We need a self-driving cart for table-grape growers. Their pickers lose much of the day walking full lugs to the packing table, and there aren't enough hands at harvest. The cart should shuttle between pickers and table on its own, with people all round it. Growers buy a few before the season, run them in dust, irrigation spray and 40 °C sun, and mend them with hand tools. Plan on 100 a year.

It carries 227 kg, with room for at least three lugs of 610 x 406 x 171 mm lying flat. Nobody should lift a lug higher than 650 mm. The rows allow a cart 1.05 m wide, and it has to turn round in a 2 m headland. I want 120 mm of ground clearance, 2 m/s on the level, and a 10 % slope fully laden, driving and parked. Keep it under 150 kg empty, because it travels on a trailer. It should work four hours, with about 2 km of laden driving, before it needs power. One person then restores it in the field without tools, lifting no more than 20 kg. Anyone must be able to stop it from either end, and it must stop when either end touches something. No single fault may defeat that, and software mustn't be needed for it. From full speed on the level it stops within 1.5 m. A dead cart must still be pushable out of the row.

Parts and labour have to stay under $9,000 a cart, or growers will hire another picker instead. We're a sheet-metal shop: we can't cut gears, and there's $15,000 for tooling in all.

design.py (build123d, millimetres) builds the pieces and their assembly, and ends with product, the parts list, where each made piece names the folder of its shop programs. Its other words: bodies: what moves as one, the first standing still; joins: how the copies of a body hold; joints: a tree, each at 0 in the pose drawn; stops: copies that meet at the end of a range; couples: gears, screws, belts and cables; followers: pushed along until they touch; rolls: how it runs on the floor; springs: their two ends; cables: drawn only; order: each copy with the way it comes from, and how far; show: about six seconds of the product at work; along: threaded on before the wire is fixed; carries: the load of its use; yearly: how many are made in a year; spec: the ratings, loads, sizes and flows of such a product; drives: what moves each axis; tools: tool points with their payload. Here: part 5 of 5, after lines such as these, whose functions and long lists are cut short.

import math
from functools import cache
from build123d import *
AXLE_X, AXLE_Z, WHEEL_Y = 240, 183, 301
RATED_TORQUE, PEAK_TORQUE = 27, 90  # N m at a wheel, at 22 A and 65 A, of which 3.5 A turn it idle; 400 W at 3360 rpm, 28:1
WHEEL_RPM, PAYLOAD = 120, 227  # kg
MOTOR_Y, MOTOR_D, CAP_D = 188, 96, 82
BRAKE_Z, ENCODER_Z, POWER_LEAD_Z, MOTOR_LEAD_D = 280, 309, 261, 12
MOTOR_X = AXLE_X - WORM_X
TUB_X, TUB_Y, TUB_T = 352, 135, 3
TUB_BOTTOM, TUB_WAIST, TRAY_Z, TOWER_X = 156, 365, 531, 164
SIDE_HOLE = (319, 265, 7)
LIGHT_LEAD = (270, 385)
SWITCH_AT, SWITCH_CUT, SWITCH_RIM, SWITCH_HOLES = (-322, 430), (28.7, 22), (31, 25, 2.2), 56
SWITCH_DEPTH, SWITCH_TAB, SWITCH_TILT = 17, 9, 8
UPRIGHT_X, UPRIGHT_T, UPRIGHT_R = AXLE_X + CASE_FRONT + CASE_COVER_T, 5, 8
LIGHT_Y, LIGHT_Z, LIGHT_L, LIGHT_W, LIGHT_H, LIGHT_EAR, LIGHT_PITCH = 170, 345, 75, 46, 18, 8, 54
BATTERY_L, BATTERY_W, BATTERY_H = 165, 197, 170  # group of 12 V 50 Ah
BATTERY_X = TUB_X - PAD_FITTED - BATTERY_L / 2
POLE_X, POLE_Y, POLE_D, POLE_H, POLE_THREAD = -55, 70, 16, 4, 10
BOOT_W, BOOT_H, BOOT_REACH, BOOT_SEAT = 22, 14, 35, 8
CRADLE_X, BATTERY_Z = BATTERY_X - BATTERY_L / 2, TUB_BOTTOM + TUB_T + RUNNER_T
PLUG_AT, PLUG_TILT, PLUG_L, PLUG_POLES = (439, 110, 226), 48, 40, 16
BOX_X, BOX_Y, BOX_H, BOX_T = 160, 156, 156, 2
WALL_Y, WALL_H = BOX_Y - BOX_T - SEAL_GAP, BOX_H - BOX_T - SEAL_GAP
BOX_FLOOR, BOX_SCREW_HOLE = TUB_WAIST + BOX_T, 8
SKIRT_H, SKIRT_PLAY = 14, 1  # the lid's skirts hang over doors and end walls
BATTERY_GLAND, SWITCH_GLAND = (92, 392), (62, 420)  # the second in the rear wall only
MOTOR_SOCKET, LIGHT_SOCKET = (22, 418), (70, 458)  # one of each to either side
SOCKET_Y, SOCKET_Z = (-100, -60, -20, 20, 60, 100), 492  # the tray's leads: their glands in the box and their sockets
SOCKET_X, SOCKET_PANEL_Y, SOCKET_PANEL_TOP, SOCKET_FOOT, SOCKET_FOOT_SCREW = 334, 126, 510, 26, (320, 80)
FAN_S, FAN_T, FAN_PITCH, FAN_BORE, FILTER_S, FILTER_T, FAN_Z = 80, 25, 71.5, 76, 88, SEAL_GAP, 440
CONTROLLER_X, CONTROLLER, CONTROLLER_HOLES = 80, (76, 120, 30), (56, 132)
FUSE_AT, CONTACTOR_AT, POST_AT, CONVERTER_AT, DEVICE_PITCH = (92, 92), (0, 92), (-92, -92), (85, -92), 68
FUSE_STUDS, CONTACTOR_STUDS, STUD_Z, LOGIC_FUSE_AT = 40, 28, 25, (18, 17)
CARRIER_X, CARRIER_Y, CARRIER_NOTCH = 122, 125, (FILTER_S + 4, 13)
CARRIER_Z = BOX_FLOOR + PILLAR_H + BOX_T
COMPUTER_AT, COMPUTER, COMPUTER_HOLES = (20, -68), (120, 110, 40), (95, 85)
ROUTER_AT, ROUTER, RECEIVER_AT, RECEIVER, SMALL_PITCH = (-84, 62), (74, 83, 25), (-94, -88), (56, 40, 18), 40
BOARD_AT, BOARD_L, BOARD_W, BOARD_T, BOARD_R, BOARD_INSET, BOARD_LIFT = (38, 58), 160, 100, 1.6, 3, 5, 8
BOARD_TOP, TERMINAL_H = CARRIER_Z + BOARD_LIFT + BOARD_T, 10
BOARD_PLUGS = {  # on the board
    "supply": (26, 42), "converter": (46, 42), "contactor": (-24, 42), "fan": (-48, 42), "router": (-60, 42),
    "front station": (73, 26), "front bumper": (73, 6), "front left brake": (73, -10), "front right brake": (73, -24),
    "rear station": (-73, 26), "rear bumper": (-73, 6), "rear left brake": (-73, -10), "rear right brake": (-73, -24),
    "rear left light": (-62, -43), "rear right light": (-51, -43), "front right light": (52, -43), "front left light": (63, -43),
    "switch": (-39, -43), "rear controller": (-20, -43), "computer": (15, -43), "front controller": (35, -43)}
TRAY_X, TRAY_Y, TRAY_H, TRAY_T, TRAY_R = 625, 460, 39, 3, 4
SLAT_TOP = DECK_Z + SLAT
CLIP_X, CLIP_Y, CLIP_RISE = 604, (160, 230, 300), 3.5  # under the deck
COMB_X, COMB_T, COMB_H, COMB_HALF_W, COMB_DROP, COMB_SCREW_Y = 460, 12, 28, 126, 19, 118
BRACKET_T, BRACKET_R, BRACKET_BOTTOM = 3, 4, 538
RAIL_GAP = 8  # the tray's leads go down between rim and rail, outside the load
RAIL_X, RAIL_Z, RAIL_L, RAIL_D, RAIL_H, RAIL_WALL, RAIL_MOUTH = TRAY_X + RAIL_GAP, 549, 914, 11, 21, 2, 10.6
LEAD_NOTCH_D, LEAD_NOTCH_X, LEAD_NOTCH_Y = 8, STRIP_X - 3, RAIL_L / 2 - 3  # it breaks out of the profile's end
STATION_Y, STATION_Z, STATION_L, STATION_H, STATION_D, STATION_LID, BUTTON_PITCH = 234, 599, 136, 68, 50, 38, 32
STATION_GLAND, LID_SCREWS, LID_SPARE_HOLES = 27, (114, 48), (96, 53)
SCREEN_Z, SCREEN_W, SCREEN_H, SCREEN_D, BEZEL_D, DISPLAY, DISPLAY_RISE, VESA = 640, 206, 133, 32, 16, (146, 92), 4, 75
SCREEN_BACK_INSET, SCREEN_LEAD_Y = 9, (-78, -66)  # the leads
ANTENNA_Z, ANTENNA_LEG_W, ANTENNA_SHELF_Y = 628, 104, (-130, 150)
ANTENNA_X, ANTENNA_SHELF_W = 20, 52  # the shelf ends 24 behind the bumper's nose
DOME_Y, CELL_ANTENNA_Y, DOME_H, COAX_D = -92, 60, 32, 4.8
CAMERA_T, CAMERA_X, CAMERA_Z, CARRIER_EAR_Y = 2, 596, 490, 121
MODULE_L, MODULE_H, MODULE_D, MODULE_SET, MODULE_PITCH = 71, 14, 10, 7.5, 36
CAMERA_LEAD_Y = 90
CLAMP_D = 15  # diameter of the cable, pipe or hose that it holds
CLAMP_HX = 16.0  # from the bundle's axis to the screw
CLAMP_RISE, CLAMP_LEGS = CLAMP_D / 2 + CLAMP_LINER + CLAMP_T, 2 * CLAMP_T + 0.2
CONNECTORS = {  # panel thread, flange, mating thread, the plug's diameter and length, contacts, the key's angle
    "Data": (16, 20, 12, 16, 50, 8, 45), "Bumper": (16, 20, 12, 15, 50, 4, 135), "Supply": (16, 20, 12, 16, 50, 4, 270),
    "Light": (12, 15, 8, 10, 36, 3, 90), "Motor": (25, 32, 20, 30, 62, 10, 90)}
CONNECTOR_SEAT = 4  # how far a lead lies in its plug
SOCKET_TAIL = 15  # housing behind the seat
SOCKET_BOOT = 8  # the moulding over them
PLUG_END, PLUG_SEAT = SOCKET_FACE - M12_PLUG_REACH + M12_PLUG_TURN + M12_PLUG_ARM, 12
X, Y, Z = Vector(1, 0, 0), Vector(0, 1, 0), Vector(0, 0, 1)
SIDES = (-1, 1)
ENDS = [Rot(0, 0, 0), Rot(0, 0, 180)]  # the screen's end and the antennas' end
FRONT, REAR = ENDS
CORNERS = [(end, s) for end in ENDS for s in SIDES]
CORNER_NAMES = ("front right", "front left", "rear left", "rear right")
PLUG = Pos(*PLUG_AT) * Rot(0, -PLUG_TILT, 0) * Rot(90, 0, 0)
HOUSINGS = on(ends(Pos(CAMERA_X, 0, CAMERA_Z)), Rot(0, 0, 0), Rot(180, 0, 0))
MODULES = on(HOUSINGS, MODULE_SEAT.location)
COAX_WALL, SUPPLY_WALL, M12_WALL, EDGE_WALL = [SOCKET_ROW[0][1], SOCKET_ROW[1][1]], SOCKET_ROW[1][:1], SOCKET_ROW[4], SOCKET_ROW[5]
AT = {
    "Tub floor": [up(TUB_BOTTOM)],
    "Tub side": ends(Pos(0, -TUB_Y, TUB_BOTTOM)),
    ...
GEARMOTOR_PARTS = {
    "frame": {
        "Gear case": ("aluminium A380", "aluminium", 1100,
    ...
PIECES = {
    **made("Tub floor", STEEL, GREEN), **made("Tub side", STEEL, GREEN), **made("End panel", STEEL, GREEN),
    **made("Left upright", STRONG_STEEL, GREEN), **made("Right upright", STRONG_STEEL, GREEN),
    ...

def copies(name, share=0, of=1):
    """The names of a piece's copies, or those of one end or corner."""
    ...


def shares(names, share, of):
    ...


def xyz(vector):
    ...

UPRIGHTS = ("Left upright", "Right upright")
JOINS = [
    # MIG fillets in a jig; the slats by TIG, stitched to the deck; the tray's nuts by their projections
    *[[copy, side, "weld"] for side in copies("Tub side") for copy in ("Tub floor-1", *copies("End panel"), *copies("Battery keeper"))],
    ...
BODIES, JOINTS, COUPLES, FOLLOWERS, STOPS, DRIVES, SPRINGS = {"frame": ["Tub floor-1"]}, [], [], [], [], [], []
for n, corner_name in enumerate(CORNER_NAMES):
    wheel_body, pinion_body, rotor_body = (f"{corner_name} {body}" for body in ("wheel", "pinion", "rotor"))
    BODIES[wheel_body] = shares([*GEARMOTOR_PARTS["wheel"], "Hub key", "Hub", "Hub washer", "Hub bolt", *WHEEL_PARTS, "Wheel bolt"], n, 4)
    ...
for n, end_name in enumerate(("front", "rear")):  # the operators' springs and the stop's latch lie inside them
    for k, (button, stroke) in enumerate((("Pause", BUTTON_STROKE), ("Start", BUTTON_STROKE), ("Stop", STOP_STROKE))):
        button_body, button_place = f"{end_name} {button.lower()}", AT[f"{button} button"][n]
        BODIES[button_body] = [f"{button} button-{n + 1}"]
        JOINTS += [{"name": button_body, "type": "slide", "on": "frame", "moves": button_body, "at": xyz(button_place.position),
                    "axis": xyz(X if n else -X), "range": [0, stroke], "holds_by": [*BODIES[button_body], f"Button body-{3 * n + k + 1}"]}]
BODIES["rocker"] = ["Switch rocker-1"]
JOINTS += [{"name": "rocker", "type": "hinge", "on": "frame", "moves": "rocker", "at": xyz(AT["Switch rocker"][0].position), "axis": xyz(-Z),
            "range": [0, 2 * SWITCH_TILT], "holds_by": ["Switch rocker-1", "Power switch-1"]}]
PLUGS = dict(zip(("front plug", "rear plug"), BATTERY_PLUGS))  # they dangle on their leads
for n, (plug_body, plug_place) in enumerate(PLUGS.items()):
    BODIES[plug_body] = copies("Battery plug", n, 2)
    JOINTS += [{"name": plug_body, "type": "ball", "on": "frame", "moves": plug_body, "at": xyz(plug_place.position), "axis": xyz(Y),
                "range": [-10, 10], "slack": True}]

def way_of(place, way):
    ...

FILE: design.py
def put(name, way=Z, travel=30, share=0, of=1):
    """Steps for a piece's copies, which come along way in their own frame; those that come alike share a step."""
    steps, places = {}, dict(zip(copies(name), AT[name]))
    for copy in copies(name, share, of):
        steps.setdefault(tuple(way_of(places[copy], way)), []).append(copy)
    return [{"put": names, "from": list(direction), "travel": travel} for direction, names in steps.items()]


def unit(names, way, travel, of=1):
    """Steps for a bought unit, which comes along way in the frame of its first part."""
    each = len(AT[names[0]]) // of
    return [{"put": shares(names, k, of), "from": way_of(AT[names[0]][k * each], way), "travel": travel} for k in range(of)]


def folded_in(name):
    """The step for a piece's grommets."""
    return [{"put": copies(name), "in_place": "opened"}]  # each is folded, fed into its hole and springs open there


def reach(way, steps):
    """The same steps for what is brought before its hole from above or below, and then goes straight in."""
    return [{"put": step["put"], "path": [xyz(25 * Vector(step["from"])), xyz(80 * way)]} for step in steps]


def group(name, steps, way, travel):
    return [{"group": name, "steps": steps}, {"put": [f"@{name}"], "from": xyz(way), "travel": travel}]


def with_nuts(host, k, way, travel, *nuts):
    """Steps for a sheet part whose nuts are pressed or welded in first."""
    copy = copies(host)[k]
    own = [join[0] for join in JOINS if join[1] == copy]
    fit = [{**step, "put": [name for name in step["put"] if name in own]} for kind in nuts for step in put(kind)]
    return group(copy.lower(), [{"put": [copy]}, *[step for step in fit if step["put"]]], way_of(AT[host][k], way), travel)


def box_side(k):
    """Steps for a side of the box, whose standoffs are pressed in first."""
    return group(f"box side {k + 1}", [{"put": copies("Box side", k, 2)}, *put("Base nut", -Z, 30, k, 2)], way_of(ENDS[k], Y), 60)


def camera(k):
    """Steps for a module on its bracket, and for the housing over it."""
    forward = way_of(HOUSINGS[k], X)
    module = [{"put": copies("Module bracket", k, 4)}, *put("Stereo module", Z, 30, k, 4), *put("Module screw", Z, 30, k, 4)]
    housing = [{"put": copies("Camera housing", k, 4)}, {"put": copies("Camera window", k, 4), "from": xyz(-Vector(forward)), "travel": 80}]
    return [*put("Camera socket", Z, 30, k, 4), *put("Camera lock nut", Z, 30, k, 4), *put("Camera gasket", Z, 30, k, 4),
            *group(f"module {k + 1}", module, forward, 100), *put("Sealing washer", Z, 30, k, 4), *put("Foot screw", Z, 30, k, 4),
            *group(f"housing {k + 1}", housing, forward, 100), *put("Housing screw", Z, 100, k, 4), *put("Camera plug", Z, 30, k, 4)]


def camera_head(k, end):
    hanger = [{"put": copies("Camera hanger", k, 2)}, *put("Hanger nut", Z, 30, k, 2)]
    carrier = [{"put": copies("Camera carrier", k, 2)}, *put("Cheek nut", Z, 30, k, 2), *put("Housing nut", Z, 30, k, 2)]
    return [*group(f"{end} hanger", hanger, -Z, 50), *put("Hanger screw", Z, 30, k, 2),
            *group(f"{end} cameras", [*carrier, *camera(2 * k), *camera(2 * k + 1)], -Z, 60), *put("Cheek screw", Z, 30, k, 2)]


def safety_edge(k, end):
    """Steps for an edge, built on the bench. The tapped spacers make studs of the rail's screws, so it goes on and comes off whole."""
    parts = (("Rail screw", Z, 30), ("Rail spacer", -Z, 30), ("Bumper profile", Z, RAIL_L + 30), ("Contact strip", -Z, RAIL_L + 30),
             ("Bumper end cap", Z, 30))
    steps = [{"put": copies("Bumper rail", k, 2)}, *[step for part in parts for step in put(*part, k, 2)]]
    return group(f"{end} edge", steps, way_of(ENDS[k], X), 100)


def battery(k, end):
    """Steps for a battery, wired on the bench, and for its retainer."""
    pack = [{"put": copies("Battery", k, 2)},
            *[step for name in ("Pole fuse", "Pole lug", "Pole screw") for step in put(name, Z, 30, k, 2)]]
    retainer = [{"put": copies("Battery retainer", k, 2)}, *put("Retainer pad", Z, 20, k, 2)]
    return [*group(f"{end} battery", pack, way_of(ENDS[k], X), 200), *group(f"{end} retainer", retainer, way_of(ENDS[k], X), 40)]


TRAY_CONNECTORS = ("Coax", "Data", "Bumper", "Supply")
ORDER = [
    # the weldment, which is then coated with its threads plugged
    {"put": ["Tub floor-1"]}, *put("Cradle nut"), *with_nuts("Tub side", 0, -Y, 40, "Ledge nut"),
    *[step for k, way in enumerate((Y, -Y)) for step in with_nuts("End panel", k, way, 280, "Retainer nut", "Shelf nut")],
    {"put": copies("Battery keeper"), "from": xyz(Y), "travel": 280}, *with_nuts("Tub side", 1, -Y, 40, "Ledge nut"),
    *[step for name, way in zip(UPRIGHTS, (Y, -Y)) for k in range(2) for step in with_nuts(name, k, way, 40, "Tray nut")],
    *[{"put": [copy], "path": [xyz(40 * Vector(way_of(place, Z))), xyz(120 * Vector(way_of(end, X)))]}
      for copy, place, (end, _) in zip(copies("Backing plate"), AT["Backing plate"], CORNERS)],
    # drives and lights
    *folded_in("Tub grommet"), *folded_in("Motor grommet"), *unit(["Power switch", "Switch rocker"], Z, 40), *put("Switch blank"),
    *put("Battery cradle", X, 200), *put("Cradle screw"),
    *unit(["Clamp band", "Clamp liner"], Z, 30, 2), *put("Clamp washer", Y, 20), *put("Clamp screw"), *put("Clamp nut"),
    *unit(["Output shaft", *[name for parts in GEARMOTOR_PARTS.values() for name in parts if name != "Output shaft"]], Z, 120, 4),
    *put("Gearmotor screw"), *unit(["Work light", "Light lens"], Z, 60, 4), *put("Light screw"),
    # the electronics
    *group("box", [{"put": ["Box base-1"]}, *put("Floor nut"), *put("Lid nut", -Z), *box_side(0), *box_side(1),
                   *put("Door gasket", -Z), *put("Lid gasket"), *put("Power gland"), *put("Signal gland"), *put("Split gland"),
                   *put("Light socket"), *put("Motor socket"), *put("Large lock nut"), *put("Small lock nut"), *put("Motor lock nut"),
                   *unit(["Fan frame", "Fan rotor"], Z, 60), *put("Fan guard", Z, 60), *put("Fan screw", Z, 50), *put("Fan nut"),
                   *[step for name in ("Motor controller", "Contactor", "Bus post", "Converter", "Vent filter") for step in put(name, Z, 160)],
                   *unit(["Main fuse", "Logic fuse"], Z, 160), *put("Floor screw"), *put("Pillar")], Z, 200),
    *put("Box washer"), *put("Box screw"),
    *group("carrier", [{"put": ["Carrier plate-1"]}, *put("Board standoff", -Z), *put("Computer"), *put("Router"),
                       *put("Satellite receiver"), *put("Device screw"), *put("Safety board"), *put("Board screw")], Z, 120),
    *put("Carrier screw"), *put("Motor plug"), *put("Light plug"),
    # the sockets for the tray; their leads go through the split glands before the box is shut
    *put("Socket panel", Z, 100), *put("Panel screw"),
    *unit(["Socket shell", "Socket insert", "Socket contacts"], Z, 40, len(M12_WALL)), *put("Socket nut", -Z),
    *[step for kind in TRAY_CONNECTORS for step in put(f"{kind} socket")], *put("Panel lock nut"), *put("Box lid", Z, 60), *put("Lid screw"),
    # the wheels
    *put("Hub key", Z, 10), *put("Hub", Z, 60), *put("Hub washer"), *put("Hub bolt"),
    *unit(["Outer rim", "Inner rim", "Rim bolt", "Inner tube", "Tyre"], Z, 130, 4), *put("Wheel bolt"),
    # the tray, welded and coated before it is fitted out
    *group("tray", [
        {"put": ["Tray pan-1"]}, *put("Slat", -Y, 50), *put("Lead clip"), *put("Cable comb", -Z), *put("Comb screw"),
        *camera_head(0, "front"), *camera_head(1, "rear"), *put("Screen bracket", X, 200), *put("Screen foot screw"),
        *with_nuts("Antenna bracket", 0, X, 30, "Bracket nut"),
        *[step for k in range(2) for step in with_nuts("Station bracket", k, Z, 30, "Bracket nut")],
        *reach(Z, put("Bracket screw")), *put("Type plate"), *put("Plate screw"),
        *unit(["Screen", "Screen glass"], Z, 70), *put("Screen screw"),
        *unit(["Station box", "Station lid", "Station lid screw", "Button body", "Pause button", "Start button", "Stop button"], Z, 70, 2),
        *put("Station gland"), *put("Station screw"), *put("Dome antenna"), *put("Cellular antenna"), *put("Antenna nut", Z, 20),
        {"put": copies("Cable tie"), "in_place": "tied"},
        # their leads are laid down the rim before the edges cover them
        *safety_edge(0, "front"), *safety_edge(1, "rear"), *put("Rail nut")], Z, 100),
    *put("Tray washer"), *put("Tray bolt"),
    # the tray's plugs come up between the end panel and the comb
    *reach(-Z, unit(["M12 plug body", "M12 plug ring", "M12 plug pins"], Z, 30, len(M12_WALL))),
    *reach(-Z, [step for kind in TRAY_CONNECTORS for step in put(f"{kind} plug")]),
    # what comes off again for service, with wheels and tray in place; the doors go up under the lid's skirts
    *put("Fan filter"), {"group": "door with hood", "steps": [{"put": ["Fan door-1"]}, *put("Fan hood")]},
    *[{"put": [door], "path": [[0, 0, -SKIRT_H / 2 - 1], [0, s * 250, 0]]} for door, s in (("@door with hood", 1), ("Box door-1", -1))],
    *put("Door screw"), *battery(0, "front"), *battery(1, "rear"), *put("Thumb screw"),
    *[step for k in range(4) for step in put("Battery plug", X, 30, k, 4)], *put("Picking lug", Z, 200),
]


# 24 V, 120 A, and 260 A for 10 s: two 12 V batteries in series, each through a 175 A fuse on its pole and its yellow plug, on
#   16 mm2 leads. Plus: 150 A slow main fuse, contactor, both controllers. Minus: bus post, both controllers. Each controller
#   limits its battery current to 60 A, and to 130 A for 10 s. The plugs are the isolators, and take the charger.
# Each controller drives the two gearmotors of its end, 22 A rated and limited to 65 A, and ramps them at 0.25 g at most. A motor
#   has one lead and one plug: 2 x 6 mm2, encoder (5 V, two channels) to the controller, brake (24 V, 0.3 A) and lever switch to the board.
# 24 V, 7.5 A: from the logic fuse, on the main fuse's input stud, to the safety board. The rocker switches it on; the board switches
#   it off once the computer has shut down, also below 21 V. It feeds converter, router, fan, the four lights and the safe rail.
# 12 V, 6 A: converter to computer. The computer feeds and reads the four stereo modules, the receiver and the screen, talks to
#   the router by Ethernet, and to the board and, through it, both controllers by CAN.
# Safe rail, 24 V, 2.7 A: through the contacts of three force-guided relays in series. It alone feeds the four brake coils, the
#   contactor's coil, the controllers' enable inputs and, through a diode and 22 ohm, their precharge, so the motors can't hold it up.
# Stop: both bumper strips and both stop buttons lie in each of two channels, each with a relay that holds itself; the watchdog drops
#   both. Then the brakes close, the bridges go off and the contactor opens, with no software. The brakes give 1030 to 1200 N, 0.35 g
#   when laden. With the load in the middle the cart tips at 0.46 g; stacked at the tray's end, the full payload tips it at rest.
#   The rail returns as Start is let go, and only if both relays and the contactor's
#   mirror contact had dropped.
# Backing off: after a stop, Pause at either station bridges the strips, never the stop buttons, for as long as it is held. The same
#   relay opens the controllers' full-speed input, so after Start the cart creeps at 0.1 m/s, away from the strip that was pressed.
# The tray's twelve leads end in plugs above the end panels; from each socket a moulded lead runs through a split gland into the box.

BEND = 3.05  # radius, in diameters
BLACK, LIVE, GREY = "black rubber", "#d0304a rubber", "dark grey rubber"


def body_at(point):
    return next((body for body, place in PLUGS.items() if (place.position - point).length < PLUG_L), "frame")


def lead(d, finish, *points, end=FRONT):
    """A cable from corner to corner, with a bend in each."""
    points = [(end * Pos(p)).position for p in points]
    ways = [(b - a).normalized() for a, b in zip(points, points[1:])]
    through = [(points[0], ways[0])]
    for point, before, after in zip(points[1:], ways, ways[1:]):
        tangent = BEND * d * math.tan(math.radians(before.get_angle(after)) / 2)
        through += [(point - before * tangent, before), (point + after * tangent, after)]
    through += [(points[-1], ways[-1])]
    return {"d": d, "finish": finish, "through": [[body_at(point), xyz(point), xyz(way)] for point, way in through]}


def at_plug(along, pole):
    return (PLUG * Pos(along, pole * PLUG_POLES / 2, 0)).position

def off_board(name, z, aside=0):
    """A lead's first stretch, straight up from its plug to that height."""
    x, y = BOARD_AT[0] + BOARD_PLUGS[name][0] + aside, BOARD_AT[1] + BOARD_PLUGS[name][1]
    return (x, y, BOARD_TOP + TERMINAL_H * (name == "supply")), (x, y, z)


def to_comb(k, plug_end):
    """From the plug in that socket through the comb; the dip is the slack to pull the plug."""
    y, z = SOCKET_Y[k], TRAY_Z - COMB_DROP
    return ((SOCKET_X + plug_end, y, SOCKET_Z), (SOCKET_X + 59, y, SOCKET_Z), (SOCKET_X + 85, y, SOCKET_Z - 24), (COMB_X - 17, y, z),
            (COMB_X + 14, y, z))


def under_deck(y):
    """From the comb over the cameras' carrier to the foot of the gap behind the rail."""
    return (COMB_X + 75, y, DECK_LEAD_Z), (GAP_X, y, DECK_LEAD_Z)


def plug_end(kind):
    return CONNECTORS[kind][4] - CONNECTOR_SEAT


POLE = Vector(BATTERY_X + POLE_X + BOOT_REACH, POLE_Y, BATTERY_Z + BATTERY_H + BOOT_H / 2)
CLAMP_X, CLAMP_Y = SIDE_HOLE[0] + CLAMP_HX, TUB_Y - TUB_T - CLAMP_RISE
BAY_LEAD_Y, POLE_SEAT = PLUG_AT[1], PLUG_L - 6
STUD, HIGH_STUD, TERMINAL_Z = BOX_FLOOR + STUD_Z, BOX_FLOOR + STUD_Z + 22, BOX_FLOOR + 21
CONTROLLER_IN, CONTROLLER_OUT, CONTROLLER_TOP = CONTROLLER_X - CONTROLLER[0] / 2, CONTROLLER_X + CONTROLLER[0] / 2, BOX_FLOOR + CONTROLLER[2]
SOCKET_IN, COMPUTER_BACK, COMPUTER_FRONT = BOX_X - SOCKET_TAIL, *[COMPUTER_AT[0] + s * COMPUTER[0] / 2 for s in SIDES]
SOCKET_BACK, EDGE_LEAD = SOCKET_X - SOCKET_TAIL, (RAIL_X + LEAD_NOTCH_X, LEAD_NOTCH_Y)
COMPUTER_SIDE, PORT_Z = COMPUTER_AT[1] + COMPUTER[1] / 2, CARRIER_Z + 12
RISER_X, RISER_Y = CARRIER_X + 7, CARRIER_Y + 9  # where leads pass the carrier's edges
GAP_X, DECK_LEAD_Z, COAX_X = TRAY_X + RAIL_GAP / 2, TRAY_Z - 8, RAIL_X - (RAIL_GAP - BRACKET_T) / 2
LOGIC_FUSE = (FUSE_AT[0] + LOGIC_FUSE_AT[0], FUSE_AT[1] + LOGIC_FUSE_AT[1])
MODULE_BACK = (MODULES[0] * Pos(MODULE_L / 2 - 3, 0, 0)).position


def aft(*points):
    """The same way at the other end, on the same side."""
    return [Vector(-x, y, z) for x, y, z in points]


def from_plug(pole):
    """From the plug's lower half up through the clamp, beside the battery."""
    x = CLAMP_X + pole * CLAMP_D / 4
    return (at_plug(-POLE_SEAT, pole), at_plug(-PLUG_L - 20 + 7 * pole, pole), (x + 16, 116, 185 + 6 * pole), (x, CLAMP_Y, 228),
            (x, CLAMP_Y, 302 + 4 * pole))


INWARD = (*from_plug(1), (235, CLAMP_Y, 306))
NEAR_POLE = (POLE, (262, POLE_Y, POLE.Z), (284, BAY_LEAD_Y - 4, POLE.Z), (318, BAY_LEAD_Y - 2, 306), (372, BAY_LEAD_Y, 306),
             (440, BAY_LEAD_Y, 296), at_plug(PLUG_L + 32, 1), at_plug(POLE_SEAT, 1))
FAR_POLE = ((POLE.X, -POLE_Y, POLE.Z), (268, -POLE_Y, POLE.Z), (280, BAY_LEAD_Y + 4, 358), (325, BAY_LEAD_Y + 3, 315),
            (376, BAY_LEAD_Y, 315), (450, BAY_LEAD_Y, 304), at_plug(PLUG_L + 38, -1), at_plug(POLE_SEAT, -1))
CABLES = [
    # each battery to its plug
    lead(7.5, LIVE, *NEAR_POLE), lead(7.5, BLACK, *FAR_POLE), lead(7.5, BLACK, *aft(*NEAR_POLE)), lead(7.5, LIVE, *aft(*FAR_POLE)),
    # plus to the main fuse, minus to the bus post, and the link between the two batteries
    lead(7.5, LIVE, *INWARD, (235, CLAMP_Y, 350), (228, *BATTERY_GLAND), (FUSE_AT[0] + FUSE_STUDS / 2 + 7, *BATTERY_GLAND)),
    lead(7.5, BLACK, *aft(*INWARD, (235, CLAMP_Y, 366), (235, -50, 366), (222, -BATTERY_GLAND[0], BATTERY_GLAND[1])),
         (POST_AT[0] - FUSE_STUDS / 2 - 7, -BATTERY_GLAND[0], BATTERY_GLAND[1])),
    lead(7.5, BLACK, *from_plug(-1), *aft(*reversed(from_plug(-1)))),
    # fuse to contactor, contactor to both controllers
    lead(7.5, LIVE, (FUSE_AT[0] - FUSE_STUDS / 2 - 7, FUSE_AT[1], STUD), (53, FUSE_AT[1], STUD), (35, FUSE_AT[1], HIGH_STUD),
         (CONTACTOR_STUDS / 2 + 7, FUSE_AT[1], HIGH_STUD)),
    lead(6, LIVE, (-CONTACTOR_STUDS / 2, FUSE_AT[1] - 6, HIGH_STUD), (-CONTACTOR_STUDS / 2, 45, HIGH_STUD), (5, 20, TERMINAL_Z),
         (CONTROLLER_IN, 20, TERMINAL_Z)),
    lead(6, LIVE, (-CONTACTOR_STUDS / 2, FUSE_AT[1] - 6, HIGH_STUD - 6), (-CONTACTOR_STUDS / 2, 62, HIGH_STUD - 6),
         (-CONTACTOR_STUDS / 2, 30, TERMINAL_Z), (-CONTROLLER_IN, 30, TERMINAL_Z)),
    # bus post to both controllers
    lead(6, BLACK, (POST_AT[0] + FUSE_STUDS / 2 + 7, POST_AT[1], STUD), (10, POST_AT[1], STUD), (10, -20, TERMINAL_Z),
         (CONTROLLER_IN, -20, TERMINAL_Z)),
    lead(6, BLACK, (POST_AT[0] + FUSE_STUDS / 2 + 7, POST_AT[1], STUD - 6), (-14, POST_AT[1], STUD - 6), (-14, -30, TERMINAL_Z),
         (-CONTROLLER_IN, -30, TERMINAL_Z)),
    # the board's supply, from the logic fuse and the bus post, and from the board the contactor's coil and mirror contact
    lead(3, LIVE, *off_board("supply", 474, 2.5), (68, RISER_Y, 474), (68, RISER_Y, 412), (78, LOGIC_FUSE[1], 412), (*LOGIC_FUSE, 412),
         (*LOGIC_FUSE, STUD)),
    lead(3, BLACK, *off_board("supply", 474, -2.5), (60, RISER_Y, 474), (60, RISER_Y, 429), (30, 60, 429),
         (POST_AT[0] + FUSE_STUDS / 2, POST_AT[1], 424), (POST_AT[0] + FUSE_STUDS / 2, POST_AT[1], STUD + 5)),
    lead(4, GREY, *off_board("contactor", 488), (52, RISER_Y - 6, 488), (52, RISER_Y, 400), (46, CONTACTOR_AT[1] + 8, BOX_FLOOR + 14),
         (CONTACTOR_AT[0] + 25, CONTACTOR_AT[1] + 8, BOX_FLOOR + 14)),
    # board to converter, converter to computer
    lead(4, GREY, *off_board("converter", 472), (84, RISER_Y, 472), (84, RISER_Y, 428), (CONVERTER_AT[0] - 4, CONVERTER_AT[1] + 15, 428),
         (CONVERTER_AT[0] - 4, CONVERTER_AT[1] + 15, BOX_FLOOR + 30)),
    lead(4, GREY, (CONVERTER_AT[0] + 16, CONVERTER_AT[1] - 15, BOX_FLOOR + 30), (CONVERTER_AT[0] + 16, CONVERTER_AT[1] - 15, 415),
         (RISER_X, CONVERTER_AT[1] - 15, 415), (RISER_X, CONVERTER_AT[1] - 15, PORT_Z), (COMPUTER_FRONT, CONVERTER_AT[1] - 15, PORT_Z)),
    # CAN, enable and precharge to both controllers; CAN and heartbeat to the computer
    lead(4, GREY, *off_board("front controller", 470), (92, 0, 470), (RISER_X, 0, 470), (RISER_X, 0, 415), (CONTROLLER_OUT - 14, 0, 415),
         (CONTROLLER_OUT - 14, 0, CONTROLLER_TOP)),
    lead(4, GREY, *off_board("rear controller", 470), (0, 0, 470), (-RISER_X, 0, 470), (-RISER_X, 0, 415), (14 - CONTROLLER_OUT, 0, 415),
         (14 - CONTROLLER_OUT, 0, CONTROLLER_TOP)),
    lead(3, GREY, *off_board("computer", 468), (off_board("computer", 468)[1][0], COMPUTER_SIDE, 468)),
    # supply of the fan, which stays on its wall when the door comes off, and of the router
    lead(3, GREY, *off_board("fan", 494), (-10, WALL_Y - BOX_T - FAN_T / 2, 494), (-10, WALL_Y - BOX_T - FAN_T / 2, FAN_Z + FAN_S / 2)),
    lead(3, GREY, *off_board("router", 482), (-62, 98, 482), (-62, 98, CARRIER_Z + ROUTER[2])),
    # router and receiver to the computer, with 35 mm or more before each port
    lead(5, GREY, (ROUTER_AT[0], ROUTER_AT[1] - ROUTER[1] / 2, PORT_Z), (ROUTER_AT[0], -22, PORT_Z), (COMPUTER_BACK, -22, PORT_Z)),
    lead(4, GREY, (RECEIVER_AT[0], RECEIVER_AT[1] + RECEIVER[1] / 2, PORT_Z), (RECEIVER_AT[0], -32, PORT_Z), (COMPUTER_BACK, -32, PORT_Z)),
    # the antennas' sockets to router and receiver
    lead(4, GREY, (-SOCKET_BACK, -SOCKET_Y[1], SOCKET_Z), (-108, -SOCKET_Y[1], SOCKET_Z), (-108, -SOCKET_Y[1], CARRIER_Z + ROUTER[2])),
    lead(4, GREY, (-SOCKET_BACK, -SOCKET_Y[0], SOCKET_Z), (-104, -SOCKET_Y[0], SOCKET_Z), (-94, 70, 504), (RECEIVER_AT[0], RECEIVER_AT[1], 504),
         (*RECEIVER_AT, CARRIER_Z + RECEIVER[2])),
    # the screen's and the cameras' sockets to the computer
    *[lead(4, GREY, (s * SOCKET_BACK, y, SOCKET_Z), (s * 128, y, SOCKET_Z), (x + s * 28, port, 468), (x, port, 468))
      for s, x, y, port in ((1, COMPUTER_FRONT, -100, -96), (1, COMPUTER_FRONT, -60, -60), (1, COMPUTER_FRONT, -20, -40),
                            (1, COMPUTER_FRONT, 20, -22), (-1, COMPUTER_BACK, -20, -56), (-1, COMPUTER_BACK, 20, -40))],
    # the rocker to the board
    lead(4, BLACK, (SWITCH_AT[0], SWITCH_DEPTH + SWITCH_TAB - TUB_Y, SWITCH_AT[1] + SWITCH_CUT[1] / 4), (SWITCH_AT[0], -SWITCH_GLAND[0], 438),
         (-250, -SWITCH_GLAND[0], 438), (-215, -SWITCH_GLAND[0], SWITCH_GLAND[1]), (-RISER_X, -SWITCH_GLAND[0], SWITCH_GLAND[1]),
         (-RISER_X, -48, 462), (-60, -7, 462), (-30, -6, 484), *reversed(off_board("switch", 484))),
    # on the tray: the screen's USB lead and its supply, then both antennas
    *[lead(5, BLACK, *to_comb(k, plug_end("Data")), *under_deck(y), (GAP_X, y, 566), (GAP_X + 8, y, 576),
           (GAP_X + 8, y, SCREEN_Z - SCREEN_H / 2 + SCREEN_BACK_INSET)) for k, y in enumerate(SCREEN_LEAD_Y)],
    *[lead(COAX_D, BLACK, *to_comb(k, PLUG_END - PLUG_SEAT), (530, (SOCKET_Y[k] + y) / 2, DECK_LEAD_Z), (580, y, DECK_LEAD_Z),
           (COAX_X, y, DECK_LEAD_Z), (COAX_X, y, 618), (COAX_X + 6, stud / 2, 608), (TRAY_X + ANTENNA_X, stud, 584),
           (TRAY_X + ANTENNA_X, stud, ANTENNA_Z - 14), end=REAR) for k, (y, stud) in enumerate(((-2.5, DOME_Y), (2.5, CELL_ANTENNA_Y)))],
]
for which, s, name in ((FRONT, 1, "front"), (REAR, -1, "rear")):
    CABLES += [
        # button station and bumper strip, and from their sockets to the board
        lead(6, BLACK, *to_comb(4, PLUG_END - PLUG_SEAT), *under_deck(90), (GAP_X, 90, 572),
             (TRAY_X + BRACKET_T + STATION_GLAND, 118, STATION_Z), (TRAY_X + BRACKET_T + STATION_GLAND, STATION_Y - BUTTON_PITCH - 10, STATION_Z),
             end=which),
        lead(4, BLACK, *to_comb(5, plug_end("Bumper")), (COMB_X + 75, 102, DECK_LEAD_Z), (CLIP_X, 102, DECK_LEAD_Z),
             (CLIP_X, 135, TRAY_Z - CLIP_RISE), (CLIP_X, 345, TRAY_Z - CLIP_RISE), (640, 398, 520), (*EDGE_LEAD, 520),
             (*EDGE_LEAD, RAIL_Z - 5), end=which),
        *[lead(4, GREY, *off_board(f"{name} {device}", z), (s * 120, s * y, (z + SOCKET_Z) / 2), (s * SOCKET_IN, s * y, SOCKET_Z),
               (s * tail, s * y, SOCKET_Z))
          for device, y, z, tail in (("station", SOCKET_Y[4], 490, SOCKET_BACK - SOCKET_BOOT), ("bumper", SOCKET_Y[5], 502, SOCKET_BACK))]]
    for k in SIDES:
        (motor_y, motor_z), (light_y, light_z) = ((k * y, z) for y, z in (MOTOR_SOCKET, LIGHT_SOCKET))
        corner_name = f"{name} {'left' if k * s > 0 else 'right'}"
        CABLES += [
            # gearmotor to its plug, in a loop over the battery
            lead(MOTOR_LEAD_D, BLACK, (MOTOR_X, k * (MOTOR_Y - MOTOR_D / 2 + 3), AXLE_Z + POWER_LEAD_Z), (MOTOR_X, k * 96, AXLE_Z + POWER_LEAD_Z),
                 (290, k * 96, motor_z), (290, motor_y, motor_z), (BOX_X + plug_end("Motor"), motor_y, motor_z), end=which),
            # its socket to the controller: both motor wires, then the encoder
            *[lead(5, finish, (SOCKET_IN, motor_y + y, motor_z - 3), (CONTROLLER_OUT - 7, motor_y + y, motor_z - 3),
                   (CONTROLLER_OUT - 7, motor_y + y, CONTROLLER_TOP), end=which) for finish, y in ((LIVE, -4), (BLACK, 4))],
            lead(3, GREY, (SOCKET_IN, motor_y - 4 * k, motor_z + 4), (SOCKET_IN - 10, motor_y - 4 * k, motor_z + 4),
                 (CONTROLLER_OUT - 7, 10 * k, motor_z + 4), (CONTROLLER_OUT - 7, 10 * k, CONTROLLER_TOP), end=which),
            # its socket to the board: brake and lever switch
            lead(3, GREY, (s * SOCKET_IN, s * (motor_y + 4 * k), motor_z + 4), (s * (RISER_X + 4), s * (motor_y + 4 * k), motor_z + 4),
                 (s * (RISER_X + 4), s * (motor_y + 10 * k), 478), *reversed(off_board(f"{corner_name} brake", 478))),
            # work light to its plug, and its socket to the board
            lead(3.5, BLACK, (UPRIGHT_X + UPRIGHT_T, k * LIGHT_Y, LIGHT_Z), (LIGHT_LEAD[0], k * LIGHT_Y, LIGHT_Z),
                 (LIGHT_LEAD[0], k * 155, LIGHT_LEAD[1]), (LIGHT_LEAD[0], k * 100, LIGHT_LEAD[1]), (238, k * 48, 410), (232, light_y, light_z),
                 (BOX_X + plug_end("Light"), light_y, light_z), end=which),
            lead(3, GREY, (s * SOCKET_IN, s * light_y, light_z), (s * RISER_X, s * light_y, light_z), (s * RISER_X, s * 42 * k, 502),
                 *reversed(off_board(f"{corner_name} light", 502))),
            # stereo module: the cordset from the socket panel to its socket, and the lead inside its housing
            lead(5, BLACK, *to_comb(3 if k > 0 else 2, plug_end("Data")), (505, k * 45, CAMERA_Z + 6), (528, k * CAMERA_LEAD_Y, CAMERA_Z),
                 (CAMERA_X - CAMERA_T - plug_end("Data"), k * CAMERA_LEAD_Y, CAMERA_Z), end=which),
            lead(3, BLACK, (CAMERA_X - CAMERA_T + SOCKET_TAIL, k * CAMERA_LEAD_Y, CAMERA_Z), (CAMERA_X + 20, k * CAMERA_LEAD_Y, CAMERA_Z),
                 (CAMERA_X + 32, k * MODULE_BACK.Y, CAMERA_Z), (MODULE_BACK.X, k * MODULE_BACK.Y, CAMERA_Z), end=which)]


product = {
    "name": "Grape cart",
    "yearly": 100,
    "pieces": PIECES,
    "bodies": BODIES,
    "joins": JOINS,
    "joints": JOINTS,
    "couples": COUPLES,
    "followers": FOLLOWERS,
    "stops": STOPS,
    "drives": DRIVES,
    "springs": SPRINGS,
    "rolls": {"along": [1, 0, 0], "wheels": [[f"{name} wheel", f"Tyre-{k + 1}"] for k, name in enumerate(CORNER_NAMES)]},
    "tools": [{"on": "Tray pan-1", "at": [0, 0, SLAT_TOP], "payload_kg": PAYLOAD}],
    "carries": [{"on": copies("Slat"), "newtons": round(9.81 * PAYLOAD)}],
    "cables": CABLES,
    "order": ORDER,
    "show": [{"light": True, "seconds": 0.5}, {"move": {"roll": 1200}, "seconds": 3}, {"move": {"roll": 0}, "seconds": 3}],
    "spec": {"grams": 130000,
             "volts": 24, "loads": [{"joint": f"{name} wheel", "newton_metres": PEAK_TORQUE} for name in CORNER_NAMES]},
}
